**Background**

Survey crews and club pilots want to photograph land from fields that have no runway. They need a fixed-wing drone that takes off and lands vertically, then covers ground on its wing. A maker of moulded-foam model aircraft will build 1,500 a year. Its presses run one grade of bead foam, 150 g per litre, and this volume does not pay for stamping dies.

**Goals**

- Hover for 20 minutes, or cruise for 60 minutes, on one battery pack.
- Flying mass of 2.0 kg with the pack.
- Lift a further 400 g: a 130 g gimbal at the nose and 270 g for a larger pack.
- Survive a 4 g pull-up with that load.
- Travel in a case 1,050 mm long inside, and be put together in the field by hand, without tools.
- Works cost below 450 euros without the pack.

**Constraints**

- Ready to fly: span up to 1,350 mm, height on the ground up to 250 mm.
- The pack is one that customers already own: 22.2 V, 6,000 mAh, 150 × 52 × 50 mm, 800 g. It is changed by hand, and its plug must be the first thing reached.
- The electronics are chosen: a flight controller with holes on a 30.5 mm square, a 19 mm camera that looks forward, and a video radio with holes on a 25.5 mm square and two whip aerials on SMA sockets.
- Dry weather, take-off and landing on short grass.

The designer's answer:

**What hover and the pull-up ask for**

The maker's foam is dense, so I size for about 2.3 kg, an estimate still to be weighed, and not for the 2.0 kg asked. Hover then needs 2.3 × 9.81 = 22.6 N. With 400 g more it needs 26.5 N. A 4 g pull-up at 2.7 kg puts 106 N on the wing, and the larger pack presses on its tray with 1.07 × 9.81 × 4 = 42 N.

**Three rotors, two of which tilt**

Four fixed lift rotors and a pusher are simple to control. They take two more motors, controllers and propellers, 2 × 79 g, and leave four stopped rotors in the airstream. Three rotors serve both the mass and the cost limit: a tilt servo costs less than a motor with its controller. The front pair tilts forward for cruise, and the rear one stops. Tilting the front pair in opposite directions gives yaw in hover.

The front rotors stand 72 mm ahead of the leading edge and the rear one 380 mm behind it. With the balance point at about 54 mm, the rear rotor carries (54 + 72)/452 = 28 %, or 6.3 N, and each front one 8.1 N. Under the full payload a front rotor lifts 10.1 N.

Propellers of 203 mm at 15,800 rpm give 0.115 × 1.225 × 263² × 0.203⁴ = 16.6 N in front, 1.6 times the loaded need. That takes 0.21 N m for short bursts and 0.13 N m in loaded hover. The 2314 motors are rated 0.18 N m, with 0.25 N m at their current limit.

**Tilting without thrust on the servo's bearing**

A motor carried on the servo's own output would put the whole thrust into the servo's bearing. Instead, a steel shaft runs in two 4 × 9 × 4 ball bearings, and two aluminium cheeks and a plate carry the motor. A 22-tooth brass pinion drives a 33-tooth aluminium wheel. The servo's 180° become 120°, against the 105° needed from 15° back to 90° forward, and its 0.5 N m becomes 0.75 N m before losses.

Thrust passes through the tilt axis. What mainly remains, apart from gyroscopic torque in quick turns, is the carrier's weight when it lies forward: about 0.034 N m, or 0.14 N m at 4 g. The teeth are each thinned by 0.03 mm, which leaves 0.06/9.9 rad = 0.35° of free tilt. I accept that, with the servo's potentiometer as the only position sensor.

**A wing that parts for the case**

A one-piece wing of 1,200 mm does not fit the case. Each wing therefore leaves the fuselage 100 mm from the middle. Its 10 × 8 mm carbon spar slides into a 12 mm sleeve that crosses the fuselage. At 4 g half the lift, 53 N, acts 286 mm out, which gives 15 N m at the middle. There the sleeve alone, with a section modulus of 85 mm³, sees about 180 MPa. The spar at the joint sees the same. Both are low for carbon tube, as even woven carbon bears about 570 MPa in compression.

A 5 mm rod, 84 mm behind the spar, stops the wing from twisting. A front rotor at full thrust, 138 mm ahead of the spar, loads it with 16.6 × 138/84 = 27 N. A sprung nylon rocker hooks each wing in place and releases at a press. The electrical plug mates as the wing goes home. Its socket floats 0.4 mm each way, so the contacts carry no flight load.

**Making dense foam light**

A solid wing would be about 1.3 litres, or 200 g a side. I pocket it from below to 5 mm skins and glue a 5 mm cover to the ribs. No pocket is wider than about 50 mm in its narrower direction, which should keep a thumb from breaking through; that is still to be tested. The fuselage shells are hollowed to 4 mm between frames.

The plywood battery tray lies 5 mm deep in foam rails on both sides. The 42 N gives 42/(2 × 138 × 5) = 0.03 MPa on the foam.

**One tail panel, used twice**

A V-tail needs two panels and two servos. I give the panels a symmetrical section, so one set of moulds serves both sides with the panel turned over. This serves the cost limit. At about 27 m/s a panel can make 8 N. Its 5 × 3 mm carbon rod then sees 8 × 86/10.7 = 64 MPa. The 16 × 14 mm carbon boom sees a nominal 35 MPa at its 8 mm lead hole.

An aileron at 27 m/s carries 446 Pa × 0.229 × 0.047 m = 4.8 N, or 0.11 N m about its hinge. The 8 mm thick servos stall at 0.28 N m.

**Processes for 1,500 a year**

- Shells, wings, covers, hatches and control surfaces are moulded in bead foam, with draft and simple partings.
- Nacelles, latches, rear mount, boom socket and tail hub are injection moulded in glass-filled nylon. Nose and root ribs are ASA. The ribs are gated into their undersides, so that their joint faces stay flat.
- Trays and bulkhead are laser-cut plywood. Cheeks and motor plates are laser-cut aluminium, which needs no die.
- Shafts are turned, and the gears are turned and hobbed.
- Motors, controllers, servos, carbon tubes, hinges and connectors are bought.

**Power and leads**

The pack's XT60 plug lies on top of it, right under the battery hatch. A power board feeds each motor and each supply through its own fuse. Leads run in channels under the wing covers and inside the boom. The front motors' leads wrap round each nacelle's nose, where they flex as the motor tilts, and loop behind the motor plate. The front controllers each lie under three vent slots; the rear one lies over a vent in the belly.

**Assembly and service**

Trays, bulkhead and boom socket are glued in as the shells close. Sleeve, stub ribs and nose follow. The boom goes in with its tail complete, and then the boards go down through the rear hatch opening. Each wing receives its spar, rib and leads before its cover is glued on.

In service, two screws open the rear hatch and three open a nacelle. A front motor unplugs with its nacelle shut. The boom is bonded in, so the tail does not come off.

**Check against the brief**

- Hover for 20 minutes: missed. The ideal power is 220 W; at a little over half efficiency that is about 420 W, and 133 Wh/420 W = 19 minutes. With a fifth kept in reserve it is 15. Larger, slower propellers with motors to suit must bring hover down to 0.8 × 133 × 3 = 319 W; their clearance and added mass have to be worked out.
- Cruise for 60 minutes: to be tested. At a lift coefficient of 0.7 it flies at about 53 km/h. A glide ratio of 8 would draw roughly 100 W. With a fifth kept in reserve the pack has 107 Wh, and each minute of hover takes 7 Wh, so one minute uses up the margin. Drag has to be worked out and brought down until the glide ratio is well above 8.
- Flying mass of 2.0 kg: missed, at about 2.3 kg. This is the price of the one foam grade. Will the buyer accept it, or pay for a lighter foam from elsewhere?
- 400 g more: missed. The thrust is there, with 1.6 times the need in front, but the gimbal has no mount and the larger pack no bay of its size. The nose frame must carry the mount; the gimbal's place has to be worked out, as the camera looks out ahead and the nose stands only 10 to 22 mm above the ground. Bay, tray and straps must be matched to that pack's size, as the spar sleeve crosses only 8 mm behind the present one.
- 4 g: met in the spar tubes, at 180 MPa of about 570 MPa; the sleeve's mouths, where the spars press hardest, and the foam round the tubes and at the battery tray are to be tested.
- Case: met, with the fuselage 917 mm long and each wing 597 mm with its spar, in 1,050 mm.
- Span and height: met, at 1,200 mm of 1,350 mm, and 198 mm of 250 mm to the aerial tips.
- Assembly by hand: met, with latches and self-mating plugs.
- Pack and chosen electronics: met; all have their seats, with holes on 30.5 and 25.5 mm squares and room for the 19 mm camera. The 52 mm wide pack passes a 74 mm wide opening, and its plug is reached first.
- Dry weather: met, but vents and tilt bearings have no seals against rain.
- Short grass: to be tested. The aircraft stands on its belly, without legs; in hover, even with the front pair leaning back 15°, the propellers turn more than 90 mm above the belly.
- Cost: not costed; parts, moulds and labour have to be added up against the 450 euros. Three drives instead of five, one tail panel for both sides and laser-cut metal serve it.

Other weak spots: losing any one rotor in hover loses the aircraft, the tilt has no brake, and full thrust draws about 57 A through a 60 A plug. An aircraft that loses a rotor, or whose tilt servo lets go, can hit people below: the manual, still to be written, must forbid flight over them and keep everyone well clear of take-off and landing. Nothing yet ends a burst before the motors, or the plug on the pack, overheat. The flight controller must be set to do so; a heating test, still to be made, sets the time.

The model that follows does not yet have the larger propellers with their motors, the gimbal mount or the larger pack's bay, tray and straps. These, the cruise drag, the costing, the manual, the time limit on bursts and all the tests named above hold up its release; the mass awaits the buyer's answer.

design.py (build123d, millimetres) builds the pieces and their assembly, and ends with product, the parts list, where each made piece names the folder of its shop programs. Its other words: bodies: what moves as one, the first standing still; joins: how the copies of a body hold; joints: a tree, each at 0 in the pose drawn; stops: copies that meet at the end of a range; loops: pins that close a linkage; couples: gears, screws, belts and cables; springs: their two ends; cables: drawn only; order: each copy with the way it comes from, and how far; show: about six seconds of the product at work; carries: the load of its use; yearly: how many are made in a year; spec: the ratings, loads, sizes and flows of such a product; drives: what moves each axis; tools: tool points with their payload; balances: it walks, flies, swims or balances. Part 1 of 4:

FILE: design.py
"""Y3 tilt-rotor VTOL drone, standing on its belly with the front rotors upright.

x runs along the span, y aft from the wing's leading edge, z up. The airframe's pieces are built
about the leading edge on the chord plane. Left is -x, right is +x.
"""
import math
from bisect import bisect
from functools import cache
from itertools import accumulate

from build123d import *


# ---------------------------------------------------------------- general
CHORD_Z = 64  # chord plane and boom axis above the belly
DRAFT, FOAM_DRAFT = 1, 2
WALL, RIB_T = 1.2, 1.2  # injection mouldings
WING_SKIN, POD_SKIN = 5, 4  # foam left over the lightening pockets
GLUE = 0.1  # glue line
PLY = 2
PILOT_D, CLEAR_D, HEAD_D, BOSS_D = 1.8, 2.5, 4.8, 5  # for 2.2 thread-forming screws
M2_CLEAR_D, M2_TAP_DRILL, M2_WASHER, M3_CLEAR_D, M3_HEAD_ROOM, M3_WASHER = 2.2, 1.6, 0.3, 3.4, 6.2, 0.5

# ---------------------------------------------------------------- wing
HALF_SPAN, JOINT_X, RIB_W = 600, 100, 10
STUB_X, WING_X = JOINT_X - RIB_W, JOINT_X + RIB_W
ROOT_CHORD, TIP_CHORD = 221, 172
ROOT_THICKNESS, TIP_THICKNESS, CAMBER = 0.12, 0.09, 0.02  # NACA four-digit sections
AFT_THINNING = 0.25  # the cambered ones run out slimmer, as sections for low speeds do
TRAILING_T = 3  # blunt trailing edge
TIP_X, TIP_TURN, TIP_SWEEP = 574, 80, 110
TIP_SEAM, SEAM_W, SEAM_DEPTH = (575, 63), 1, 0.5  # the seam round each tip's front corner is a moulded groove
SPAR_Y, SPAR_Z, SPAR_D, SPAR_BORE, SPAR_X = 66, 4, 10, 8, (3, 420)
SLEEVE_D, SLEEVE_BORE, SLEEVE_L = 12, 10.1, 198
ROD_Y, ROD_Z, ROD_D, ROD_BORE, ROD_X, ROD_L, ROD_PLAY = 150, 3.5, 5, 3, 80, 72, 0.25
PLUG_Y, PLUG_Z, PLUG_W, PLUG_H, PLUG_L = 42, 3, 22, 8, 14  # wing connector
PLUG_FLOAT, PLUG_FLANGE, PLUG_BARB, PLUG_NOSE, PLUG_SHROUD = 0.4, 1.2, 1, 7, 1.2  # its socket floats in the stub rib
PLUG_KEY = 3  # both upper corners are cut off, in plug, socket and ribs, so that each fits one way up only
POWER_PIN_Y, SIGNAL_PIN_Y, SIGNAL_PIN_Z = 6.8, (-2.5, 0, 2.5), 1.2
WIRE_WAY_Y, WIRE_WAY_Z, CROSSING_Z = (48, 57), 5, -3  # leads cross under the spar in two grooves of the cover
INLINE_T, INLINE_L, INLINE_H = 3.4, 10, 6  # a mated servo connector, on edge
PLUG_BAY_W, PLUG_BAY_Y, PLUG_BAY_TOP, PLUG_BAY_X = 20, 24, 2, (-4.4, 3.2, 7.4)  # over a nacelle's floor: power, tilt servo, throttle
COVER_ROOT = WING_X + 0.2
COVER_PLAN = [(COVER_ROOT, 10), (169, 10), (169, 46), (235, 46), (235, 10), (572, 10), (572, 120), (319, 120), (319, 152), (157, 152), (157, 143), (COVER_ROOT, 143)]
WING_BAYS = [  # x0, x1, y0, y1 of the pockets between ribs and webs; none is wider than 55 one way, so that the skins bear a thumb
    (126, 165, 14, 57), (239, 364, 14, 57), (369, 425, 14, 57), (430, 497, 14, 63), (502, 568, 14, 63),
    (126, 175, 75, 139), (180, 222, 75, 148), (227, 269, 75, 148), (274, 314, 75, 148), (354, 425, 75, 116), (430, 497, 68, 116), (502, 568, 68, 110)]
SERVO_LEAD_X, SERVO_PLUG_Y, SERVO_PLUG_TOP, LIGHT_LEAD_X = 321.5, 87, 6.5, 360
SERVO_LID = (317.5, 341, 75.5, 114)  # x0, x1, y0, y1
TONGUE_PLAN = [(WING_X - 1, 25), (122, 37), (122, 124), (WING_X - 1, 136)]
LIGHT_X, LIGHT_Y, LIGHT_W, LIGHT_T = (342, TIP_X, 584, 592, 597), (94, 92), 13, 2  # y of its middle, inboard and at the tip
AILERON_X, AILERON_Y, AILERON_GAP = (323, 556), 140, 2
AILERON_Z, AILERON_UP, AILERON_DOWN = 2.2, 22, 28
AILERON_HINGE_X = (368, 450, 532)
HINGE_GAP, HINGE_PIN_D, HINGE_PIN_L, KNUCKLE_D, KNUCKLE_W = 0.6, 2.4, 16, 3, 3.4
AILERON_HORN = (345, 157)
AILERON_SERVO_Y, AILERON_SERVO_Z, AILERON_LINK = 100, 4.2, (141, -13)

# ---------------------------------------------------------------- fuselage
POD_ROWS = [  # y, half width; belly and deck
    (-204, 47.5, -42, 12), (-144, 52.5, -54, 24), (-95, 55, -61, 31), (-50, 57, -64, 35), (0, 57, -64, 37),
    (60, 57, -64, 38), (120, 54, -62, 35), (170, 46, -51, 29), (215, 34, -35, 22), (245, 26, -24, 18), (270, 20, -16, 15)]
NOSE_DOME, TAIL_DOME, POD_Y = 36, 14, (-144, 280)
DECK_FULL, BELLY_FULL = 3.5, 4
BLEND, CROWN = 60, 0.0005  # reach of the wing fillet; lean of the skin away from the seam
BAY_X, THROAT_X, REAR_BAY_X = 41, 37, 30
BAY_FLOOR, BAY_TOP, BULKHEAD_Y = -46, 10, 196
BAY_SIDE = [(-150, -35), (-112, BAY_FLOOR), (110, BAY_FLOOR), (153, -38), (153, BAY_TOP), (-150, BAY_TOP)]
REAR_BAY_SIDE = [(140, -38), (BULKHEAD_Y, -30), (BULKHEAD_Y, 9), (140, 9)]
DECK_POCKET_X, DECK_POCKET = 36, [(-139, 0), (-116, 0), (-116, 20), (-139, 17)]  # half width and side view
TAIL_BAY_Y = (207, 232)  # hollow between the two frames that bed the boom socket
WALL_RIB_Y, WALL_RIB_X, WALL_RIB_TOP = (-90, -35, 35), 37, -20
STUB_ROOM, STUB_RISE, STUB_END = (10, 160, 17.5, 0.02), 2.5, 86  # the aerofoil of the hollow in a wing stub, the rise of its tail, and where it ends
HATCH_POCKET_X, HATCH_POCKET_Y, CATCH_LAND = 35, {"front": (-97, 51), "rear": (122, 143)}, 13
PEGS, PEG_D, PEG_L = [(-117, 19), (90, -55), (240, -20)], 6, 5
BELLY_VENT_X, BELLY_VENT_Y = 9, (156, 184)  # outlet of the cooling air
HATCH_Y, HATCH_SPLIT, HATCH_GAP, LEDGE = (-110, 163), 84, 0.3, 11
LEDGE_LOW, LEDGE_HIGH, LEDGE_RAMP_Y = 17, 25, (-98, -20, 124, 146)
MAGNET_D, MAGNET_T, MAGNET_Y = 6, 5, (-104, 157)
VENT_Y, VENT_W, VENT_L = 149, 14, 5
LOCK_SCREW_X, LOCK_SCREW_Y, THUMB_Y, GRIP_Y, FIN_T, FIN_TOP = 20.5, 92, (88, 100), (57, 75), 2.4, 42
BRIDGE_Y, BRIDGE_Z, BOLT_Y, BOLT_W, BOLT_T, BOLT_TRAVEL = (84.5, 120), 23, (80.5, 102), 10, 4.2, 6
BOLT_PLAY, CATCH_T = 0.2, 1.8
BOLT_Z = BRIDGE_Z - BOLT_T / 2 - BOLT_PLAY
BOLT_SPRING = dict(wire=0.4, outer=4, active_coils=9, free_length=20, fitted_length=15)
AERIAL_X, AERIAL_Y, AERIAL_TOP = 45, 170, 198 - CHORD_Z
SMA_Z, SMA_D, SMA_FLAT, SMA_L, SMA_FLANGE, SMA_NUT_H = 11, 6.35, 2.8, 11.5, 11, 2.6  # SMA bulkhead socket, 1/4-36 thread with one flat
AERIAL_PLATE_X, AERIAL_PLATE_W, AERIAL_WELL_D = (31, 57), 18, 11.2  # the well takes the socket spanner for the nut
PITOT_X, PITOT_Y, PITOT_POD_W = 52.8, (-147, -113), 10
PITOT_POD_H, PITOT_D, PITOT_STEM_Y, PITOT_OUT, PITOT_PROUD = 13, 4, -124, 5, 2
STATIC_Y, STATIC_Z, STATIC_D = -126, -32, 3  # static port, flush in the right side
NIPPLE_X, NIPPLE_D, HOSE_D = (44, 48), 2.2, 3

# ---------------------------------------------------------------- nose
NOSE_Y, NOSE_WALL, NOSE_EDGE_R, NOSE_SCREW_X, LENS_Y, LENS_D = -204, 1, 4, 15, -214, 14
FRAME_T, LENS_Z, CAMERA_W, FLANGE_T = 1.2, -6, 19, 2
INLET_X, INLET_Z = (27, 33, 39), (-28, -4)
VIDEO_Z, VIDEO_W, VIDEO_HOLES, VIDEO_BOSS = -28, 32, 25.5, 7  # 25.5 square of video units
VIDEO_T, FAN_W, FAN_T = 11, 19, 6
FRAME_FRONT = POD_Y[0] - FRAME_T
POST_TIP = NOSE_Y + NOSE_WALL + FLANGE_T

# ---------------------------------------------------------------- wing latch, x from the joint
LATCH_Y, LATCH_W, SEAT_X, SEAT_NECK_X, KEEPER_X = 91, 26, -41, -23, 16
LEVER_X, LEVER_W, THUMB_W, LEVER_T = (-32, 11), 22, 15, 1.8
LATCH_FLOOR, LATCH_TOP, LATCH_PIN, LATCH_OPEN = 5, 16.5, (-8, 13.5), 14
HOOK_X, HOOK_Z, HOOK_PLAY, BAR_TOP, LATCH_SPRING_X, LATCH_STOP_X = 8, 12.8, 0.4, 15.8, -22, -29
LATCH_SPRING = dict(wire=0.5, outer=5.5, active_coils=5, free_length=14, fitted_length=10)
PIN_D, PIN_PRESS, PIN_SEAT_D, PIN_EYE_D = 2, 1.98, 2.05, 2.15  # ISO 2338 pins

# ---------------------------------------------------------------- nacelle and tilt drive
NACELLE_X, NACELLE_W, TILT_Y, TILT_RANGE = 202, 32, -72, (-15, 90)
SADDLE_TOP = [(29, -4), (29, 8), (27.5, 26), (23, 56), (15.5, 92)]
SADDLE_BOTTOM, SADDLE_SINK = [(29, -4), (29, 8), (27.5, 26), (24.5, 45)], 0.6
NACELLE_R, NACELLE_TOP, RAMP_Y = 13, 17, (-50, -34)
SLOT_X, SLOT_Y, SLOT_W = (-4.6, 0, 4.6), (-31, -5), 2.4
PHASE_D, PHASE_PITCH, PHASE_X, PHASE_BEND = 2.4, 2.5, -3.4, 7.3  # the motor's three leads, 18 AWG, side by side
TROUGH_W, TROUGH_Y, TROUGH_Z, LEAD_ENTRY_Y, GROMMET_WALL = 9.8, (-63, -42), 8.8, (-46, -34), 1.1
MOTOR_PLUG_Y, PLUG_RIB_H = -59.5, 3  # mouth of the motor's socket, between two ribs under the nacelle
CLIP_W, CLIP_T, CLIP_SCREW_X = 5, 1, -13.5
NACELLE_SCREWS, NACELLE_SEAT, PINCH_GAP = [(-3, TILT_Y - 8), (-10.8, -9), (10.8, -9)], 2.3, 0.2
BEARING_BORE, BEARING_D, BEARING_W, BEARING_X = 4, 9, 4, 10.6  # 684
MODULE, PINION_TEETH, WHEEL_TEETH, BACKLASH = 0.6, 22, 33, 0.03
GEAR_X, GEAR_W, HUB_D, HUB_L, SHAFT_D = 6, 4, 9.5, 6, 5.5
JOURNAL_D, WHEEL_BORE = BEARING_BORE - 0.01, 5.52  # slip fits on ground bar
CHEEK_SQUARE, SHAFT_SQUARE, SHAFT_SHORT, SHAFT_TAP, SHAFT_TAP_DRILL = 3.2, 3.15, 0.2, 6.5, 7.5
SPLINE_TEETH, SPLINE_D, SPLINE_ROOT = 15, 4, 3.5  # 15-tooth servo spline
TILT_SERVO_Y = TILT_Y + MODULE * (PINION_TEETH + WHEEL_TEETH) / 2
TILT_SERVO_L, TILT_SERVO_T, TILT_SERVO_H, SERVO_NOSE, SERVO_TAB = 23, 12, 20, 6, 4.5
CRADLE_X, TAB_X, TAB_POST_X, TAB_POST_W, DRIVER_WAY = (-9, 2.2), (-1.8, -0.5), 5.4, 4.4, 4.8  # the servo's tabs are screwed to two posts of the upper shell
TAB_HOLES = (-SERVO_NOSE - 2.5, TILT_SERVO_L - SERVO_NOSE + 2.5)  # 28 apart, as on 23 x 12 servos
CHEEK_X, CHEEK_T, CHEEK_D, CHEEK_W, PLATE_L = 16.6, 4, 15, 18, 32
PLATE_Z, PLATE_T, CHEEK_SCREW_Y, CHEEK_WINDOW = 24, 4, 5, (8, 6.5, 21)  # window: width, from, to
PLATE_TAP, PLATE_TAP_DRILL, MOTOR_CLEAR_D, MOTOR_SINK_D = 7, 8.2, 3.2, 6.8

# ---------------------------------------------------------------- motors and propellers
MOTOR_D, PROP_D, PROP_HUB_D = 29, 203, 14
MOTOR_H, PROP_HUB_H, MOTOR_SHAFT_L = 28, 8, 15.5
MOTOR_HOLES = [(8, 0), (-8, 0), (0, 9.5), (0, -9.5)]  # 16 x 19 motor pattern, M3
FRONT_PITCH, REAR_PITCH = 114, 97  # 8 x 4.5 and 8 x 3.8 inch
ROTOR_RPM = 15800  # the speed controllers govern to this
BLADE_ROWS = [(3.5, 4.5, -4.5, 4), (16, 6, -6, 3.4), (30, 7.5, -11.5, 2.6), (50, 8, -12, 2.1), (70, 7.5, -10.5, 1.7), (88, 6.5, -7, 1.3), (PROP_D / 2 - 0.2, 5, -3, 0.9)]
PROP_TURN = {-1: 3, 1: -2, 0: 88}
ESC_W, ESC_L, ESC_T, ESC_Y = 13, 27, 5, -18.5

# ---------------------------------------------------------------- boom and rear drive
BOOM_D, REAR_Y, MOUNT_Y, MOUNT_W = 16, 380, 318, 29.5
BOOM_BORE, BOOM_Y, SOCKET_D, SOCKET_Y, BOOM_SCREW_Y = 14, (BULKHEAD_Y + PLY, 573), 20, (BULKHEAD_Y + PLY, 266), 250
MOUNT_SCREWS = [(x, y) for x in (-12.2, 12.2) for y in (323, 361)]
TOWER_SCREWS, TOWER_SEAT = [(x, REAR_Y + 6) for x in (-10.7, 10.7)], -4  # from below, behind the motor's axis
MOUNT_TOP, MOUNT_PAD, MOUNT_FLANGE, MOUNT_PEG_Y, REAR_PLUG_Y = 17.5, 3.5, 2, 342, 347
REAR_ESC_Y = 160  # the rear speed controller lies across the avionics tray, over the belly vent
BOOM_LEAD_Y, BOOM_LEAD_D, TAIL_LEAD_Y, TAIL_LEAD_D, BOOM_SCREW_SEAT, PEG_HOLE_D = 325.5, 8, 532, 7, -12.5, 3.1
INSERT_D, INSERT_L, SOCKET_BOSS_X = 4, 4, 4.5  # M3 heat-set insert

# ---------------------------------------------------------------- tail; in a panel, x runs out from the boom
CONE_ROWS = [(454, 12), (478, 16), (503, 19), (545, 21.5), (590, 21.5), (620, 19.5), (640, 14), (649, 7.5), (652, 0)]
CONE_POCKETS = [[(476, 11.5), (503, 15), (538, 15.2)], [(587, 15.2), (620, 15.2), (641, 9)]]  # y, radius
COMPASS_W, COMPASS_T, COMPASS_LEAD_D, COMPASS_LEAD_Z = 10, 3, 6, -4
DIHEDRAL, TAIL_DEPTH = 35, (16.5, 7)  # a panel's thickness at root and tip
TAIL_ROOT, TAIL_TIP, TAIL_ROUND, CUFF_X = (22, 498, 626), (190, 613, 703), 5, 33  # x, leading edge, trailing edge
RUDDER_X, RUDDER_Y, RUDDER_SWEEP, RUDDER_GAP = (33, 162), 591, 29, 1.5
RUDDER_UP, RUDDER_DOWN, RUDDER_HINGES = 28, 20, (38, 122)
TAIL_ARM_X, TAIL_SERVO_Y, RUDDER_HORN_Y, RUDDER_LINK = 48, 560, 614, (607, -15)
TAIL_COVER_PLAN, TAIL_PLUG_X = [(24, 527), (40, 527), (54, 546), (54, 573), (24, 573)], 30.5
TAIL_ROD_Y, TAIL_ROD_X, HUB_SLEEVE_L, HUB_ARM, ROOT_FLAT = 577.5, 2.5, 18, 14.5, 18.5
HUB_WALL, HUB_RINGS, HUB_RING_L, HUB_KEY_W, HUB_KEY_L = 2, (3.5, 11.5), 3, 3, 4
TAIL_DOWEL_Y, TAIL_DOWEL_D, TAIL_DOWEL_X = 519, 3, (6, 41)  # sets a panel's incidence

# ---------------------------------------------------------------- servos and linkages
SERVO_L, SERVO_T, SERVO_H, ARM_R, ARM_T, ARM_OUT = 23.5, 8, 17, 13.5, 1.6, 3
HORN_FOOT, HORN_STEM, HORN_PLATE_T, ARM_SLOT = (8, 11), 4, 1.2, (3.2, 21)
PUSHROD_D, PUSHROD_R, PUSHROD_STEP, PUSHROD_TAIL = 1.2, 1.8, 6, 5
BALL_D, BALL_OUT, LINK_L, LINK_THREAD = 4, 5, 13, 6

# ---------------------------------------------------------------- supply and avionics
BATTERY_W, BATTERY_L, BATTERY_H, BATTERY_Y, PAD_L, PAD_T = 52, 150, 50, -23, 30, 1
BATTERY_TRAY_X, BATTERY_TRAY_Y, TRAY_WINDOW_W, TRAY_WINDOW_Y = 36.5, (-96, 42), 50, ((-61, -40), (-30, 6))
BATTERY_SLOT, BATTERY_LIP = 5, 4  # each edge of the tray lies so deep in a rail of its shell, between lips so thick
STRAP_Y, STRAP_W, STRAP_T, PAD_Y = (-74, 19), 20, 1.2, (-79, 24)
BATTERY_Z = BAY_FLOOR + PLY + PAD_T
BATTERY_PLUG_Y = -28  # the pack's XT60 lies on it, between the straps
TRAY_X, TRAY_Y, TRAY_Z, TRAY_SLOT, RAIL_Y = 34.5, 70, -26, 3, (88, 148)
SPACER_L, CONTROLLER_POST_L, HATCH_POST_L, STUD_L, POST_TAP = 6, 10, 35, 6, 8  # M3 standoffs
BOARD_W, BOARD_L, BOARD_T, BOARD_R, BOARD_Y = 72, 62, 1.6, 3, 119
BOARD_Z = TRAY_Z + PLY + SPACER_L
BOARD_TOP = BOARD_Z + BOARD_T
SOCKET_ROW, OUTLET_X, INLET_ROW, INLET_PITCH = -20, (-30, 30, 12), -27, 12  # on the power board
CONTROLLER_HEADER, TILT_HEADER, VIDEO_HEADER = (30, 14), (-28, 26.5), (-30, -2)  # on the power board
XT60_PITCH, XT30_PITCH = 7.2, 5
XT60, XT30, MR30 = (15.6, 8.2, 16, 7.5, XT60_PITCH, 2), (10.2, 5.2, 10, 5, XT30_PITCH, 2), (12, 5.2, 12, 5, 3.5, 3)  # width, height, length, depth of the mouth, pitch, poles
CONTROLLER_W, CONTROLLER_Y, CONTROLLER_HOLES = 37, 131, 30.5  # 30.5 square of flight controllers
DAMPER_D, DAMPER_WAIST, DAMPER_T = 6, 4, 2  # silicone grommets
CONTROLLER_Z = BOARD_TOP + CONTROLLER_POST_L + DAMPER_T
GPS_W, GPS_T, GPS_Y, GPS_Z = 22, 8, 180, 18
SENSOR_Y, SENSOR_Z, USB_AT = -72, 2, (-17, 79)

CUT, KEEP = Mode.SUBTRACT, Mode.INTERSECT
UP = (Align.CENTER, Align.CENTER, Align.MIN)


# ================================================================ sketches
def at_x(x):
    """Sketch plane (y, z); a positive depth goes to the right."""
    return Plane.YZ.offset(x)


def at_y(y):
    """Sketch plane (x, z); a positive depth goes forward."""
    return Plane.XZ.offset(-y)


def at_z(z):
    """Sketch plane (x, y); a positive depth goes up."""
    return Plane.XY.offset(z)


def poly(plane, points, r=0):
    with BuildSketch(plane) as sketch:
        Polygon(*points, align=None)
        if r:
            fillet(sketch.vertices(), r)
    return sketch.sketch


def rect(plane, u0, u1, v0, v1, r=0):
    return poly(plane, [(u0, v0), (u1, v0), (u1, v1), (u0, v1)], r)


def patch(plane, u, v, w, h, r=0):
    return rect(plane, u - w / 2, u + w / 2, v - h / 2, v + h / 2, r)


def discs(plane, d, *centres):
    with BuildSketch(plane) as sketch:
        with Locations(*(centres or [(0, 0)])):
            Circle(d / 2)
    return sketch.sketch


def hull(plane, *circles):
    """The outline round two circles (u, v, d) that lie one above the other."""
    (u, v0, d0), (_, v1, d1) = circles
    way = math.copysign(1, v1 - v0)
    lean = math.asin((d0 - d1) / 2 / abs(v1 - v0))
    side = [(d / 2 * math.cos(lean), v + way * d / 2 * math.sin(lean)) for _, v, d in circles]
    with BuildSketch(plane) as sketch:
        with BuildLine():
            ThreePointArc((u + side[0][0], side[0][1]), (u, v0 - way * d0 / 2), (u - side[0][0], side[0][1]))
            ThreePointArc((u + side[1][0], side[1][1]), (u, v1 + way * d1 / 2), (u - side[1][0], side[1][1]))
            for hand in (1, -1):
                Line(*[(u + hand * w, v) for w, v in side])
        make_face()
    return sketch.sketch


def both_sides(half, grow=0):
    """A plan that is symmetric about x = 0, from the points of its right edge."""
    half = [(x + grow, y) for x, y in half[:-1]] + [(half[-1][0] + grow, half[-1][1] + grow)]
    return half + [(-x, y) for x, y in half[::-1]]


def square(side, u=0, v=0):
    """The four corners of a hole pattern; side is one length or (across, along)."""
    w, h = side if isinstance(side, tuple) else (side, side)
    return [(u + i * w / 2, v + k * h / 2) for i in (-1, 1) for k in (-1, 1)]


def pin(start, way, d, length):
    return Solid.make_cylinder(d / 2, length, Plane(start, z_dir=way))


def slope(degrees):
    return math.tan(math.radians(degrees))


def handed(part):
    """The left-hand piece to a right-hand one."""
    with BuildPart() as left:
        add(part)
        mirror(about=Plane.YZ, mode=Mode.REPLACE)
    return left.part


# ================================================================ aerofoils
def foil_z(share, side, length, depth, camber):
    """Height of the upper (1) or lower (-1) face at that share of the chord."""
    half = 5 * (0.2969 * share ** 0.5 - 0.126 * share - 0.3516 * share ** 2 + 0.2843 * share ** 3 - 0.1036 * share ** 4)
    half *= 1 - AFT_THINNING * share ** 3 * (camber > 0)
    return 4 * camber * length * share * (1 - share) + side * (half * depth + TRAILING_T / 2 * share ** 4)


def foil_points(nose, length, depth, camber, grow=0, reach=1, count=16, crowd=0.9):
    """(y, z) from the upper trailing edge round the nose to the lower one, grown outward by grow; they crowd at the nose, and at 1 as much at the tail."""
    def point(turn):
        share = reach * (1 - math.cos(crowd * turn)) / (1 - math.cos(crowd * math.pi))
        return Vector(nose + share * length, foil_z(share, 1 if turn < 0 else -1, length, depth, camber))

    points = []
    for k in range(-count, count + 1):
        turn = math.pi * k / count
        inside = turn * (1 - 0.01 * (abs(k) == count))
        way = (point(inside + 0.001) - point(inside - 0.001)).normalized()
        here = point(turn) + Vector(way.Y, -way.X) * grow + Vector(grow * (1 - math.cos(turn)) / 2, 0)
        points.append((here.X, here.Y))
    return points


def ring(points):
    curve = Edge.make_spline([Vector(p) for p in points], parameters=list(range(len(points))))
    return Wire([curve, Edge.make_line(points[-1], points[0])])


def foil(x, section, grow=0, reach=1):
    return ring([(x, y, z) for y, z in foil_points(*section, grow, reach)])


def wing_section(x):
    """Leading edge, chord, thickness and camber of the wing at x."""
    out = max(x - JOINT_X, 0) / (HALF_SPAN - JOINT_X)
    whole, depth = ROOT_CHORD + (TIP_CHORD - ROOT_CHORD) * out, ROOT_THICKNESS * ROOT_CHORD * (1 - out) + TIP_THICKNESS * TIP_CHORD * out
    turn = math.asin(max(x - TIP_X, 0) / (HALF_SPAN - TIP_X) * math.sin(math.radians(TIP_TURN)))
    nose = TIP_SWEEP * (1 - math.cos(turn))
    return nose, whole - nose, depth * (0.15 + 0.85 * math.cos(turn)), CAMBER


def tail_section(x):
    """The same for a tail panel."""
    (x0, *root), (x1, *tip) = TAIL_ROOT, TAIL_TIP
    nose, end, depth = (a + (b - a) * (x - x0) / (x1 - x0) for a, b in (*zip(root, tip), TAIL_DEPTH))
    return nose, end - nose, depth, 0


def skin_z(section, y, side):
    nose, length, depth, camber = section
    return foil_z((y - nose) / length, side, length, depth, camber)


# ================================================================ the skin
def pod(y, wall=0):
    """Half width, belly and deck of the pod at y, or of the room inside its wall, on curves that never overshoot the rows."""
    rows = POD_ROWS
    held = min(max(y, rows[0][0]), rows[-1][0])
    dome = max(1 - ((y - held) / (NOSE_DOME if y < 0 else TAIL_DOME)) ** 2, 0) ** 0.5
    k = min(bisect([r[0] for r in rows], held) - 1, len(rows) - 2)
    step = rows[k + 1][0] - rows[k][0]
    t, sizes = (held - rows[k][0]) / step, []
    for i in (1, 2, 3):
        near = [min(max(j, 0), len(rows) - 2) for j in (k - 1, k, k + 1)]
        rates = [(rows[j + 1][i] - rows[j][i]) / (rows[j + 1][0] - rows[j][0]) for j in near]
        p, q = (2 * a * b / (a + b) * step if a * b > 0 else 0 for a, b in zip(rates, rates[1:]))
        size = (1 - t) ** 2 * ((1 + 2 * t) * rows[k][i] + t * p) + t * t * ((3 - 2 * t) * rows[k + 1][i] + (t - 1) * q)
        sizes.append(dome * (size - math.copysign(wall, size)))
    blunt = TRAILING_T / 2 * (1 - dome) * (y > 0)
    return sizes[0], sizes[1] / crown(0) - blunt, sizes[2] / crown(0) + blunt


def crown(x):
    return 1 + CROWN * (STUB_X - abs(x))


def evenly(points, count):
    """Points at even steps along a polyline."""
    run = [0, *accumulate(math.dist(a, b) for a, b in zip(points, points[1:]))]
    spots = [(bisect(run, s := run[-1] * k / count) - 1, s) for k in range(1, count)]
    between = [tuple(a + (b - a) * (s - run[i]) / (run[i + 1] - run[i]) for a, b in zip(points[i], points[i + 1])) for i, s in spots]
    return [points[0], *between, points[-1]]


def distance(outline, y, z):
    def to_edge(a, b):
        u, v = b[0] - a[0], b[1] - a[1]
        t = min(max(((y - a[0]) * u + (z - a[1]) * v) / (u * u + v * v), 0), 1)
        return math.hypot(y - a[0] - t * u, z - a[1] - t * v)
    return min(map(to_edge, outline, outline[1:]))


@cache
def pod_skin(wall=0):
    """Right half of the pod with its wing stub, or the room inside: one loft from the stub's aerofoil over the fillet to the seam."""
    nose, chord, *_ = section = STUB_ROOM if wall else wing_section(STUB_X)
    count, rise = 28, STUB_RISE * bool(wall)
    stub = [(y, z + rise * (y - nose) / chord) for y, z in foil_points(*section, count=count, crowd=1)]
    tips, rails = (POD_ROWS[0][0] - NOSE_DOME, POD_ROWS[-1][0] + TAIL_DOME), []
    for k, (y0, z0) in enumerate(stub):
        upper, share = k <= count, (y0 - nose) / chord
        face, full = (stub[:count + 1], DECK_FULL) if upper else (stub[count:], BELLY_FULL)
        y1 = y0 + (tips[0] - nose) * (1 - share) ** 4 + (tips[1] - nose - chord) * share ** 4
        z1, rail = pod(y1, wall)[1 + upper], [(STUB_X, y0, z0)]
        start = (1 - abs(z0 / pod(y0, wall)[1 + upper]) ** full) ** (1 / full)
        for i in range(1, 90):
            t = 1 - math.cos(math.pi * i / 180) ** 3
            y, z = y0 + (y1 - y0) * t, z0 + (z1 - z0) * t
            sizes = pod(y, wall)
            width = max(1 - abs(z / sizes[1 + upper]) ** full, 0) ** (1 / full)
            flare = 1 - math.sqrt(1 - max(1 - distance(face, y, z) / (BLEND + wall), 0) ** 2)
            x = width * (sizes[0] + (STUB_X / start - sizes[0]) * flare)
            rail.append((x, y, z * crown(x)))
        rails.append(evenly([*rail, (0, y1, z1 * crown(0))], 18))
    return Solid.make_loft([ring(points) for points in zip(*rails)])


def nose_section(y, inset=0):
    """The pod's outline across y, for the nose, which tapers straight."""
    t = (y - POD_Y[0]) / (NOSE_Y - POD_Y[0])
    half, belly, deck = (a + (b - a) * t for a, b in zip(pod(POD_Y[0]), pod(NOSE_Y)))
    points = []
    for k in range(401):
        c, s = math.sin(math.pi * k / 200), -math.cos(math.pi * k / 200)
        high, full = (deck - inset, DECK_FULL) if s > 0 else (belly + inset, BELLY_FULL)
        x = (half - inset) * math.copysign(round(abs(c), 9) ** (2 / full), c)
        points.append((x, y, high * abs(s) ** (2 / full) * crown(x)))
    return Wire([Edge.make_spline([Vector(p) for p in evenly(points, 36)[:-1]], periodic=True)])


@cache
def wing_panel():
    """The straight part of the right wing."""
    return Solid.make_loft([foil(x, wing_section(x)) for x in (WING_X, (WING_X + TIP_X) / 2, TIP_X)])


@cache
def below_skin(side, depth):
    """All that lies under the inside of the wing's upper (1) or lower (-1) skin."""
    rings = []
    for x in (WING_X - 4, (WING_X + TIP_X) / 2 - 1, TIP_X + 2):
        section, points = wing_section(min(x, TIP_X)), []
        for k in range(13):
            y = 5 + 0.82 * section[1] * (k / 12) ** 1.6
            rate = skin_z(section, y + 0.5, side) - skin_z(section, y - 0.5, side)
            points.append(Vector(x, y, skin_z(section, y, side) - side * depth * math.hypot(1, rate)))
        corners = [points[-1], Vector(x, points[-1].Y, -40), Vector(x, points[0].Y, -40), points[0]]
        rings.append(Wire([Edge.make_spline(points, parameters=list(range(13))), *map(Edge.make_line, corners, corners[1:])]))
    return Solid.make_loft(rings)


@cache
def wing_skin():
    turns = [math.radians(TIP_TURN * k / 8) for k in range(9)]
    stations = [TIP_X + (HALF_SPAN - TIP_X) * math.sin(turn) / math.sin(turns[-1]) for turn in turns]
    with BuildPart() as wing:
        add(wing_panel())
        add(Solid.make_loft([foil(x, wing_section(x)) for x in stations]))
    return wing.part


@cache
def tail_panel():
    """The straight part of a tail panel."""
    return Solid.make_loft([foil(x, tail_section(x)) for x in (CUFF_X - 2, TAIL_TIP[0])])


@cache
def tail_skin():
    """A tail panel with its root cuff and rounded tip."""
    cuff, tip = [], []
    for k in range(5):
        x = CUFF_X - 2 - 3.5 * k
        nose, length, depth, camber = tail_section(x)
        cuff.append(foil(x, (nose + 0.25 * k * k, length - 0.3 * k * k, depth * (1 + 0.02 * k * k), camber)))
        turn = math.radians(18 * k)
        nose, length, depth, camber = tail_section(TAIL_TIP[0])
        back = 1 - math.cos(turn)
        tip.append(foil(TAIL_TIP[0] + TAIL_ROUND * math.sin(turn), (nose + 20 * back + k, length - 48 * back - k, depth * (1 - 0.6 * back), camber)))
    with BuildPart() as panel:
        add(tail_panel())
        add(Solid.make_loft(cuff))
        add(Solid.make_loft(tip))
    return panel.part


@cache
def cone_skin():
    with BuildPart() as cone:
        with BuildSketch():
            with BuildLine():
                Spline(*[(r, y) for y, r in CONE_ROWS], tangents=[(0.18, 1), (-1, 0)])
                Polyline((0, CONE_ROWS[-1][0]), (0, CONE_ROWS[0][0] - 0.3), CONE_ROWS[0][::-1])
            make_face()
        revolve(axis=Axis.Y)
    return cone.part


# ================================================================ fuselage
def ledge_line():
    """Side outline of the hatch opening, from the ledge up."""
    a, b, c, d = LEDGE_RAMP_Y
    return [(HATCH_Y[0], LEDGE_LOW), (a, LEDGE_LOW), (b, LEDGE_HIGH), (c, LEDGE_HIGH), (d, LEDGE_LOW), (HATCH_Y[1], LEDGE_LOW), (HATCH_Y[1], 90), (HATCH_Y[0], 90)]


@cache
def shell_hollow():
    """The room inside the right shell's skin, less the frames, rails and bosses that stand in it."""
    def stand(points, inner):
        extrude(poly(at_x(STUB_X), points), amount=inner - STUB_X, taper=DRAFT, mode=CUT)

    def span(y0, y1, z0, z1):
        return [(y0, z0), (y1, z0), (y1, z1), (y0, z1)]

    a, b, c, d = LEDGE_RAMP_Y
    with BuildPart() as room:
        add(pod_skin(POD_SKIN))
        extrude(rect(at_x(STUB_END), POD_Y[0] - 8, TAIL_BAY_Y[1], -80, 60), amount=-STUB_X, taper=-DRAFT, mode=KEEP)
        stand([(POD_Y[0] - 15, 8), (a, 8), (a + 10, LEDGE_LOW - 5), (b, LEDGE_HIGH - 6), (BRIDGE_Y[0] - 8, LEDGE_HIGH - 6), (BRIDGE_Y[0] - 4, LEDGE_LOW - 1), (c, LEDGE_LOW - 1), (d, 7),
               (BULKHEAD_Y, 7), (BULKHEAD_Y, 70), (POD_Y[0] - 15, 70)], -1)
        for y in WALL_RIB_Y:
            stand(span(y - 4.2, y + 4.2, -90, 70), -1)
        stand(span(BULKHEAD_Y - 5, TAIL_BAY_Y[0], -90, 75), -1)
        stand(span(PEGS[1][0] - 8, PEGS[1][0] + 8, -90, BAY_FLOOR), -1)
        stand(span(RAIL_Y[0] - 1, BAY_SIDE[3][0] + 1, TRAY_Z - 4.5, TRAY_Z + PLY + 4.5), BAY_X - 1)
        stand(span(SENSOR_Y - 12, SENSOR_Y + 12, SENSOR_Z - 8, 70), BAY_X - 1)
        stand(span(SPAR_Y - 10.5, SPAR_Y + 10.5, SPAR_Z - 10.5, 70), BAY_X - 1)
        stand(span(SPAR_Y, LATCH_Y + LATCH_W / 2 + 4, LATCH_FLOOR - 4, 70), JOINT_X + SEAT_X - 4)
        stand(span(ROD_Y - 9, BULKHEAD_Y, -90, 70), ROD_X - 6)
    return room.part


@cache
def bay_room():
    """What the right shell is hollowed by from its seam."""
    def sink(sketch, depth, draft=DRAFT):
        extrude(sketch, amount=-depth - 1, taper=-draft)

    with BuildPart() as room:
        sink(poly(at_x(BAY_X), BAY_SIDE, 3), BAY_X)
        for y in WALL_RIB_Y:
            extrude(rect(at_x(BAY_X + 1), y - 2.8, y + 2.8, BAY_FLOOR - 4, WALL_RIB_TOP, 2), amount=WALL_RIB_X - BAY_X - 1, taper=FOAM_DRAFT, mode=CUT)
        add(shell_hollow())
        extrude(rect(at_x(BAY_X + 0.5), RAIL_Y[0], BAY_SIDE[3][0] + 3, TRAY_Z - 3.8, TRAY_Z + PLY + 3.8), amount=TRAY_X - TRAY_SLOT - BAY_X - 0.5, taper=FOAM_DRAFT, mode=CUT)
        extrude(rect(at_x(ROD_X - 20), BATTERY_TRAY_Y[0] - BATTERY_LIP, BATTERY_TRAY_Y[1] + BATTERY_LIP, BAY_FLOOR - BATTERY_LIP, BAY_FLOOR + PLY + BATTERY_LIP),
                amount=BATTERY_TRAY_X - BATTERY_SLOT - ROD_X + 20, taper=DRAFT, mode=CUT)
        sink(poly(at_x(REAR_BAY_X), [REAR_BAY_SIDE[0], *[(y + 1, z) for y, z in REAR_BAY_SIDE[1:3]], REAR_BAY_SIDE[3]]), REAR_BAY_X)
        sink(poly(at_x(DECK_POCKET_X), DECK_POCKET, 1.5), DECK_POCKET_X)
        # hatch opening: throat, seat, notch for the bridge, magnet pockets
        sink(rect(at_x(THROAT_X), HATCH_Y[0] + LEDGE, HATCH_Y[1] - LEDGE, 0, 30), THROAT_X)
        sink(poly(at_x(BAY_X), ledge_line()), BAY_X)
        sink(rect(at_x(BAY_X - 0.5), BRIDGE_Y[0] - 0.2, BRIDGE_Y[1] + 0.2, BRIDGE_Z - WALL, 30), BAY_X - 0.5)
        for y in MAGNET_Y:
            extrude(discs(at_z(LEDGE_LOW - MAGNET_T - GLUE), MAGNET_D + GLUE, (0, y)), amount=MAGNET_T + 1)
        sink(rect(at_x(BELLY_VENT_X), *BELLY_VENT_Y, -75, -30, 3), BELLY_VENT_X)
        # slots for both trays and the bulkhead, closed at their ends but for the front of the avionics tray's; pocket for the receiver
        sink(rect(at_x(BATTERY_TRAY_X + GLUE), BATTERY_TRAY_Y[0] - GLUE, BATTERY_TRAY_Y[1] + GLUE, BAY_FLOOR - GLUE / 2, BAY_FLOOR + PLY + GLUE / 2), BATTERY_TRAY_X + GLUE, 0.5)
        sink(rect(at_x(TRAY_X + GLUE), RAIL_Y[0] - 2, RAIL_Y[1] + GLUE, TRAY_Z - GLUE / 2, TRAY_Z + PLY + GLUE / 2), TRAY_X + GLUE, 0.5)
        sink(rect(at_x(REAR_BAY_X + TRAY_SLOT), BULKHEAD_Y - GLUE, BULKHEAD_Y + PLY + GLUE, -33, 15), REAR_BAY_X + TRAY_SLOT, 0.5)
        sink(rect(at_x(GPS_W / 2 + 0.2), GPS_Y - GPS_W / 2 - 0.2, GPS_Y + GPS_W / 2 + 0.2, 0, GPS_Z), GPS_W / 2 + 0.2, 0.5)
        # way in for the aerial plate, its slot, and room for the socket under it
        (inner, outer), half, room_w = AERIAL_PLATE_X, AERIAL_PLATE_W / 2 + GLUE / 2, SMA_FLANGE / 2 + 0.3
        sink(rect(at_x(inner), AERIAL_Y - half - 0.3, AERIAL_Y + half + 0.3, 0, SMA_Z + PLY + 0.4), inner, 0.5)
        sink(rect(at_x(outer + GLUE), AERIAL_Y - half, AERIAL_Y + half, SMA_Z - GLUE / 2, SMA_Z + PLY + GLUE / 2), outer + GLUE, 0.5)
        sink(rect(at_x(AERIAL_X + room_w), AERIAL_Y - room_w, AERIAL_Y + room_w, 0, SMA_Z + 1), AERIAL_X + room_w, 0.5)
        # through the stub: spar sleeve and wing leads
        sink(discs(at_x(STUB_X + 1), SLEEVE_D + GLUE, (SPAR_Y, SPAR_Z)), STUB_X + 1, 0.5)
        sink(patch(at_x(STUB_X + 1), PLUG_Y, PLUG_Z, PLUG_W + 2 * (PLUG_BARB + PLUG_FLOAT) + 0.4, PLUG_H + 2 * PLUG_FLOAT + 0.4, 1), STUB_X + 1)
        # boom socket with its flange, keys and screw
        with BuildSketch():
            Polygon((0, BULKHEAD_Y + 1), (14.3, BULKHEAD_Y + 1), (14.3, SOCKET_Y[0] + 2.2), (SOCKET_D / 2 + GLUE, SOCKET_Y[0] + 2.3), (SOCKET_D / 2 - 0.5, SOCKET_Y[1] + 0.2),
                    (BOOM_D / 2 + GLUE, SOCKET_Y[1] + 0.3), (BOOM_D / 2 + GLUE, POD_Y[1] + 6), (0, POD_Y[1] + 6), align=None)
        revolve(axis=Axis.Y)
        sink(rect(at_x(13.3), SOCKET_Y[0] + 1, SOCKET_Y[0] + 42.5, -1, 1), 13.3)
        sink(rect(at_x(SOCKET_BOSS_X + 0.3), SOCKET_Y[0] + 1, BOOM_SCREW_Y + 6, BOOM_SCREW_SEAT - 0.8, 0), SOCKET_BOSS_X + 0.3)
        extrude(discs(at_z(BOOM_SCREW_SEAT), 7.5, (0, BOOM_SCREW_Y)), amount=-60)
    return room.part


def seat_outline(z, grow=0):
    """Plan of the latch seat, with the round finger well."""
    neck = THUMB_W / 2 + 2 + grow
    with BuildSketch(at_z(z)) as plan:
        with Locations(((SEAT_X - grow + SEAT_NECK_X + 15) / 2, 0)):
            SlotOverall(SEAT_NECK_X + 15 - SEAT_X + grow, 2 * neck)
        with Locations((SEAT_NECK_X / 2, 0)):
            Rectangle(2 * grow - SEAT_NECK_X, LATCH_W + 2 * grow)
    return plan.sketch


@cache
def deck_pockets():
    """Latch pocket and aerial hole, sunk from above."""
    with BuildPart() as pockets:
        extrude(Pos(JOINT_X, LATCH_Y) * seat_outline(LATCH_FLOOR - 0.05), amount=80, taper=-DRAFT)
        extrude(discs(at_z(SMA_Z + PLY / 2 + 0.5), AERIAL_WELL_D, (AERIAL_X, AERIAL_Y)), amount=75, taper=-DRAFT)
    return pockets.part


@cache
def shell():
    with BuildPart() as half:
        add(pod_skin())
        extrude(rect(at_x(-1), POD_Y[0], POD_Y[1], -80, 60), amount=JOINT_X, taper=0.6, mode=KEEP)
        add(bay_room(), mode=CUT)
        add(deck_pockets(), mode=CUT)
        extrude(discs(at_x(ROD_X - 2), ROD_D + 3.6, (ROD_Y, ROD_Z)), amount=15, taper=-DRAFT, mode=CUT)
    return half.part


def pitot_hole():
    return pin((BAY_X - 1, PITOT_STEM_Y, 0), (1, 0, 0), PITOT_D + GLUE, 20)


def make_right_shell():
    with BuildPart() as part:
        add(shell())
        extrude(discs(at_x(0), PEG_D, *PEGS), amount=-PEG_L, taper=FOAM_DRAFT)
        extrude(rect(at_x(PITOT_X), PITOT_Y[0] - 2, PITOT_Y[1] + 0.2, -PITOT_POD_H / 2 - 0.2, PITOT_POD_H / 2 + 0.2, 4), amount=5, taper=-FOAM_DRAFT, mode=CUT)
        add(pitot_hole(), mode=CUT)
        extrude(discs(at_x(NIPPLE_X[0]), STATIC_D + GLUE, (STATIC_Y, STATIC_Z)), amount=15, taper=-0.5, mode=CUT)
    return part.part


def make_left_shell():
    with BuildPart() as part:
        add(shell())
        extrude(discs(at_x(0), PEG_D + GLUE, *PEGS), amount=PEG_L + 0.5, taper=FOAM_DRAFT, mode=CUT)
        mirror(about=Plane.YZ, mode=Mode.REPLACE)
    return part.part


def hatch_plug(y0, y1):
    """The drafted outline of a hatch, from below its ledge to above the deck."""
    with BuildPart() as plug:
        extrude(rect(at_z(36), HATCH_GAP - BAY_X, BAY_X - HATCH_GAP, y0, y1, 3), amount=-30, taper=FOAM_DRAFT)
        extrude(rect(at_z(36), HATCH_GAP - BAY_X, BAY_X - HATCH_GAP, y0, y1, 3), amount=30, taper=-FOAM_DRAFT)
    return plug.part


HATCH_SPANS = {"front": (HATCH_Y[0] + HATCH_GAP, HATCH_SPLIT - HATCH_GAP), "rear": (HATCH_SPLIT + HATCH_GAP, HATCH_Y[1] - HATCH_GAP)}


@cache
def deck():
    """The pod's top, above the hatch ledge."""
    with BuildPart() as top:
        add(pod_skin())
        extrude(poly(at_x(-1), ledge_line()), amount=BAY_X + 3, mode=KEEP)
        mirror(about=Plane.YZ)
    return top.part


def hatch(which):
    """A piece of the deck, pocketed from below."""
    with BuildPart() as pocket:
        add(pod_skin(POD_SKIN))
        extrude(rect(at_z(LEDGE_LOW - 1), -HATCH_POCKET_X, HATCH_POCKET_X, *HATCH_POCKET_Y[which], 5), amount=25, taper=FOAM_DRAFT, mode=KEEP)
        mirror(about=Plane.YZ)
    with BuildPart() as lid:
        add(deck())
        add(hatch_plug(*HATCH_SPANS[which]), mode=KEEP)
        add(pocket.part, mode=CUT)
    return lid.part


def make_battery_hatch():
    with BuildPart() as part:
        add(hatch("front"))
        for x0, x1 in ((-HATCH_POCKET_X, -CATCH_LAND), (CATCH_LAND, HATCH_POCKET_X)):
            extrude(rect(at_z(LEDGE_HIGH - 1), x0, x1, HATCH_POCKET_Y["front"][1] + 4, HATCH_SPLIT - 5, 3), amount=8, taper=FOAM_DRAFT, mode=CUT)
        extrude(rect(at_z(LEDGE_HIGH - 1), -FIN_T / 2 - GLUE, FIN_T / 2 + GLUE, GRIP_Y[0] - GLUE, GRIP_Y[1] + GLUE), amount=20, taper=-DRAFT, mode=CUT)
        extrude(discs(at_z(LEDGE_LOW - 1), MAGNET_D + GLUE, (0, MAGNET_Y[0])), amount=MAGNET_T + 1 + GLUE, mode=CUT)
    return part.part


LOCK_SCREWS = [(-LOCK_SCREW_X, LOCK_SCREW_Y), (LOCK_SCREW_X, LOCK_SCREW_Y)]
VENT_Z = (LEDGE_LOW + 3, 29.5)


def make_rear_hatch():
    with BuildPart() as part:
        add(hatch("rear"))
        extrude(rect(at_z(LEDGE_HIGH - 1), -FIN_T / 2 - 0.4, FIN_T / 2 + 0.4, THUMB_Y[0] - 0.3, THUMB_Y[1] + BOLT_TRAVEL + 0.3), amount=20, taper=-DRAFT, mode=CUT)
        extrude(discs(at_z(LEDGE_HIGH - 1), M3_HEAD_ROOM, *LOCK_SCREWS), amount=20, taper=-DRAFT, mode=CUT)
        extrude(discs(at_z(LEDGE_LOW - 1), MAGNET_D + GLUE, (0, MAGNET_Y[1])), amount=MAGNET_T + 1 + GLUE, mode=CUT)
        # air outlet, with its ramp running out aft
        extrude(patch(at_z(LEDGE_LOW - 1), 0, VENT_Y, VENT_W - 0.4, VENT_L - 0.4, 1), amount=20, taper=-DRAFT, mode=CUT)
        extrude(poly(at_x(0), [(VENT_Y, VENT_Z[1] - 1), (VENT_Y + 14, VENT_Z[1] + 2), (VENT_Y + 14, 40), (VENT_Y, 40)]), amount=VENT_W / 2 - 1.5, both=True, mode=CUT)
    return part.part


def vent_bore():
    with BuildPart() as bore:
        extrude(patch(at_z(VENT_Z[1]), 0, VENT_Y, VENT_W - 2 * RIB_T, VENT_L - 2 * RIB_T, 0.6), amount=VENT_Z[0] - VENT_Z[1], taper=DRAFT)
    return bore.part


def make_vent():
    with BuildPart() as part:
        extrude(patch(at_z(VENT_Z[1]), 0, VENT_Y, VENT_W, VENT_L, 1.2), amount=VENT_Z[0] - VENT_Z[1], taper=DRAFT)
        add(vent_bore(), mode=CUT)
    return part.part


BOLT_FLOOR, BOLT_END = BOLT_Z - BOLT_T / 2 - BOLT_PLAY, BOLT_Y[1] + BOLT_SPRING["fitted_length"]

def bolt_channel():
    with BuildPart() as channel:
        extrude(rect(at_z(BOLT_FLOOR), -BOLT_W / 2 - BOLT_PLAY, BOLT_W / 2 + BOLT_PLAY, BRIDGE_Y[0] - 1, BOLT_Y[1] + BOLT_TRAVEL), amount=6, taper=-DRAFT)
        extrude(rect(at_z(BOLT_FLOOR), -2.3, 2.3, BOLT_Y[1], BOLT_END), amount=6, taper=-0.5)
    return channel.part


def make_hatch_bridge():
    """Comes off with the rear hatch and its bolt; its two bosses stand on the hatch posts."""
    under, half = BRIDGE_Z - WALL, BOLT_W / 2 + 0.2 + WALL
    with BuildPart() as part:
        extrude(rect(at_z(BRIDGE_Z), 1 - BAY_X, BAY_X - 1, *BRIDGE_Y, 1), amount=-WALL, taper=DRAFT)
        outline = [(half, BRIDGE_Y[0] + 0.1), (half, BOLT_Y[1] + BOLT_TRAVEL + WALL), (2.3 + WALL, BOLT_Y[1] + BOLT_TRAVEL + WALL), (2.3 + WALL, BOLT_END + WALL)]
        extrude(poly(at_z(under), both_sides(outline)), amount=BOLT_FLOOR - WALL - under, taper=DRAFT)
        extrude(patch(at_z(under), 0, BOLT_Y[1], 2 * THROAT_X - 2, RIB_T), amount=-3.5, taper=0.5)
        extrude(discs(at_z(under), M3_CLEAR_D + 2 * WALL, *LOCK_SCREWS), amount=BOARD_TOP + HATCH_POST_L - under, taper=DRAFT)
        add(bolt_channel(), mode=CUT)
        extrude(discs(at_z(BRIDGE_Z), M3_CLEAR_D, *LOCK_SCREWS), amount=-6, taper=0.6, mode=CUT)
    return part.part


def make_bolt_cover():
    with BuildPart() as part:
        extrude(rect(at_z(BRIDGE_Z), -LOCK_SCREW_X - 6, LOCK_SCREW_X + 6, BRIDGE_Y[0] + 0.5, BRIDGE_Y[1] - 1, 3), amount=LEDGE_HIGH - BRIDGE_Z)
        extrude(rect(at_z(BRIDGE_Z), -FIN_T / 2 - 0.25, FIN_T / 2 + 0.25, THUMB_Y[0], THUMB_Y[1] + BOLT_TRAVEL + 0.3), amount=3, mode=CUT)
        extrude(discs(at_z(BRIDGE_Z), M3_CLEAR_D, *LOCK_SCREWS), amount=3, mode=CUT)
    return part.part


def fin_outline(y0, y1, z0):
    with BuildSketch(at_x(0)) as fin:
        Polygon((y0, z0), (y1, z0), (y1, FIN_TOP), (y0, FIN_TOP), align=None)
        fillet(fin.vertices().group_by(Axis.Y)[-1], 3)
    return fin.sketch


def make_hatch_bolt():
    low, high = BOLT_Z - BOLT_T / 2, BOLT_Z + BOLT_T / 2
    with BuildPart() as part:
        extrude(poly(at_x(0), [(BOLT_Y[0], low), (BOLT_Y[1], low), (BOLT_Y[1], high), (BOLT_Y[0] + BOLT_T - 0.8, high), (BOLT_Y[0], low + 0.8)]), amount=BOLT_W / 2, both=True, taper=0.6)
        extrude(fin_outline(*THUMB_Y, BOLT_Z), amount=FIN_T / 2, both=True)
        extrude(discs(at_y(BOLT_Y[1] - 1), 2.8, (0, BOLT_Z)), amount=-4)
    return part.part


def make_hatch_catch():
    lip, stem = BOLT_FLOOR, BOLT_Y[0] - 2
    hook = [(stem - CATCH_T, LEDGE_HIGH - 1), (stem - CATCH_T, lip - CATCH_T), (HATCH_SPLIT - 1.5, lip - CATCH_T), (HATCH_SPLIT - 0.5, lip - 0.8), (HATCH_SPLIT - 0.5, lip), (stem, lip), (stem, LEDGE_HIGH - 1)]
    with BuildPart() as part:
        extrude(rect(at_x(0), GRIP_Y[0] - 3, stem + 1, LEDGE_HIGH - WALL, LEDGE_HIGH), amount=9, both=True, taper=0.6)
        extrude(poly(at_x(0), hook), amount=BOLT_W / 2, both=True, taper=0.6)
        extrude(fin_outline(*GRIP_Y, LEDGE_HIGH - 1), amount=FIN_T / 2, both=True)
    return part.part


STRAP_X = BATTERY_W / 2 + 0.05 + STRAP_T / 2
CONTROLLER_SCREWS = square(CONTROLLER_HOLES, 0, CONTROLLER_Y)
STANDOFFS = [*LOCK_SCREWS, *CONTROLLER_SCREWS]
BOARD_HOLES = [(x, y - BOARD_Y) for x, y in STANDOFFS]


def make_battery_tray():
    """Glued into both shells' rails along its whole length; its cross bars lie over the frames and under the straps."""
    with BuildPart() as part:
        with BuildSketch():
            add(rect(Plane.XY, -BATTERY_TRAY_X, BATTERY_TRAY_X, *BATTERY_TRAY_Y, 1))
            with Locations(*[(x, y) for x in (-STRAP_X, STRAP_X) for y in STRAP_Y]):
                RectangleRounded(3, STRAP_W + 2, 1, mode=CUT)
            for y0, y1 in TRAY_WINDOW_Y:
                add(rect(Plane.XY, -TRAY_WINDOW_W / 2, TRAY_WINDOW_W / 2, y0, y1, 6), mode=CUT)
        extrude(amount=PLY)
    return part.part


def make_avionics_tray():
    """Glued into both shells along its edges; one tongue carries the USB socket, another the rear speed controller."""
    edge = [(TRAY_X, RAIL_Y[0] - 1), (TRAY_X, RAIL_Y[1]), (TRAY_X - 8, RAIL_Y[1]), (ESC_L / 2 - 2, REAR_ESC_Y - 1), (ESC_L / 2 - 2, REAR_ESC_Y + ESC_W / 2 - 1)]
    with BuildPart() as part:
        with BuildSketch():
            Polygon(*both_sides(edge), align=None)
            add(rect(Plane.XY, USB_AT[0] - 7, USB_AT[0] + 7, TRAY_Y, RAIL_Y[0] + 2, 2))
            with Locations(*STANDOFFS):
                Circle(M3_CLEAR_D / 2, mode=CUT)
            with Locations((0, BOARD_Y)):
                RectangleRounded(20, 48, 4, mode=CUT)
            with Locations((-24.5, BOARD_Y + 1), (24.5, BOARD_Y + 1)):
                SlotOverall(40, 8, rotation=90, mode=CUT)
        extrude(amount=PLY)
    return part.part


def sma_outline(plane, grow=0):
    """The SMA thread with its flat, which lies aft."""
    with BuildSketch(plane) as outline:
        Circle(SMA_D / 2 + grow)
        with Locations((0, SMA_FLAT + grow + 1)):
            Rectangle(SMA_D, 2, mode=CUT)
    return outline.sketch


def make_aerial_plate():
    """About the socket's axis; it is glued into a slot of the deck, which holds it above, below and on three edges."""
    with BuildPart() as part:
        extrude(rect(at_z(0), AERIAL_PLATE_X[0] - AERIAL_X, AERIAL_PLATE_X[1] - AERIAL_X, -AERIAL_PLATE_W / 2, AERIAL_PLATE_W / 2, 1), amount=PLY)
        extrude(sma_outline(at_z(0), GLUE), amount=PLY, mode=CUT)
    return part.part


def make_bulkhead():
    """Flat, with y as the height above the chord plane."""
    with BuildPart() as part:
        with BuildSketch():
            add(rect(Plane.XY, 0.3 - REAR_BAY_X - TRAY_SLOT, REAR_BAY_X + TRAY_SLOT - 0.3, -32.8, 14.8, 2))
            Circle(BOOM_BORE / 2, mode=CUT)
            with Locations((-22, -8), (22, -8)):
                SlotOverall(24, 9, rotation=90, mode=CUT)
        extrude(amount=PLY)
    return part.part


# ================================================================ nose
NOSE_SCREWS = [(-NOSE_SCREW_X, LENS_Z), (NOSE_SCREW_X, LENS_Z)]
VIDEO_SCREWS = square(VIDEO_HOLES, 0, VIDEO_Z)


@cache
def nose_room():
    with BuildPart() as room:
        add(Solid.make_loft([nose_section(y, NOSE_WALL) for y in (FRAME_FRONT + 1, NOSE_Y + NOSE_WALL)]))
        fillet(room.faces().sort_by(Axis.Y)[0].edges(), NOSE_EDGE_R - NOSE_WALL)
    return room.part


def make_nose():
    with BuildPart() as part:
        add(Solid.make_loft([nose_section(y) for y in (FRAME_FRONT, NOSE_Y)]))
        fillet(part.faces().sort_by(Axis.Y)[0].edges(), NOSE_EDGE_R)
        add(nose_room(), mode=CUT)
        extrude(discs(at_y(NOSE_Y), LENS_D + 0.4, (0, LENS_Z)), amount=-3, mode=CUT)
        extrude(discs(at_y(NOSE_Y), CLEAR_D, *NOSE_SCREWS), amount=-3, mode=CUT)
        with BuildSketch(at_y(NOSE_Y)):
            with Locations(*[(hand * x, sum(INLET_Z) / 2) for hand in (-1, 1) for x in INLET_X]):
                SlotOverall(INLET_Z[1] - INLET_Z[0], 3, rotation=90)
        extrude(amount=-2, mode=CUT)
    return part.part


def post_hollows():
    with BuildPart() as hollows:
        extrude(discs(at_y(POD_Y[0]), 6.4, *NOSE_SCREWS), amount=POD_Y[0] - POST_TIP - 7, taper=1.6)
    return hollows.part


def make_nose_frame():
    lip, post = FRAME_FRONT - 4, FRAME_FRONT - POST_TIP
    with BuildPart() as part:
        add(Solid.make_loft([nose_section(y, NOSE_WALL + 0.15) for y in (FRAME_FRONT, lip)]))
        add(Solid.make_loft([nose_section(lip, inset).moved(Pos(0, y - lip, 0)) for y, inset in ((FRAME_FRONT, NOSE_WALL + 1.3), (lip, NOSE_WALL + 1.15))]), mode=CUT)
        add(Solid.make_loft([nose_section(y) for y in (POD_Y[0], FRAME_FRONT)]))
        # two hollow posts carry the camera and the nose; four bosses the video unit
        extrude(discs(at_y(FRAME_FRONT), 9, *NOSE_SCREWS), amount=post, taper=1.6)
        extrude(discs(at_y(FRAME_FRONT), BOSS_D, *VIDEO_SCREWS), amount=VIDEO_BOSS, taper=DRAFT)
        add(post_hollows(), mode=CUT)
        extrude(discs(at_y(POST_TIP), PILOT_D + 0.1, *NOSE_SCREWS), amount=-8, taper=0.8, mode=CUT)
        extrude(discs(at_y(FRAME_FRONT - VIDEO_BOSS), PILOT_D + 0.1, *VIDEO_SCREWS), amount=-FRAME_T - VIDEO_BOSS, taper=0.8, mode=CUT)
        with BuildSketch(at_y(POD_Y[0])):
            with Locations((-32.5, -16), (32.5, -16)):
                RectangleRounded(23, 50, 8)
            with Locations((0, VIDEO_Z)):
                RectangleRounded(28, 14, 4)
            with Locations((0, 0)):
                RectangleRounded(15, 17, 4)
        extrude(amount=FRAME_T, mode=CUT)
    return part.part


def pitot_room():
    with BuildPart() as room:
        extrude(rect(at_x(PITOT_X), PITOT_Y[0] + WALL, PITOT_Y[1] - WALL, WALL - PITOT_POD_H / 2, PITOT_POD_H / 2 - WALL, 2.4), amount=PITOT_POD_W - WALL, taper=3)
    return room.part


def pitot_eye():
    return pin((PITOT_X + PITOT_OUT, PITOT_Y[0] + 3, 0), (0, -1, 0), PITOT_D + GLUE, 25)


def make_pitot_pod():
    with BuildPart() as part:
        extrude(rect(at_x(PITOT_X), *PITOT_Y, -PITOT_POD_H / 2, PITOT_POD_H / 2, 4), amount=PITOT_POD_W, taper=3)
        fillet(part.faces().sort_by(Axis.X)[-1].edges(), 1.8)
        add(pitot_room(), mode=CUT)
        add(pitot_eye(), mode=CUT)
    return part.part
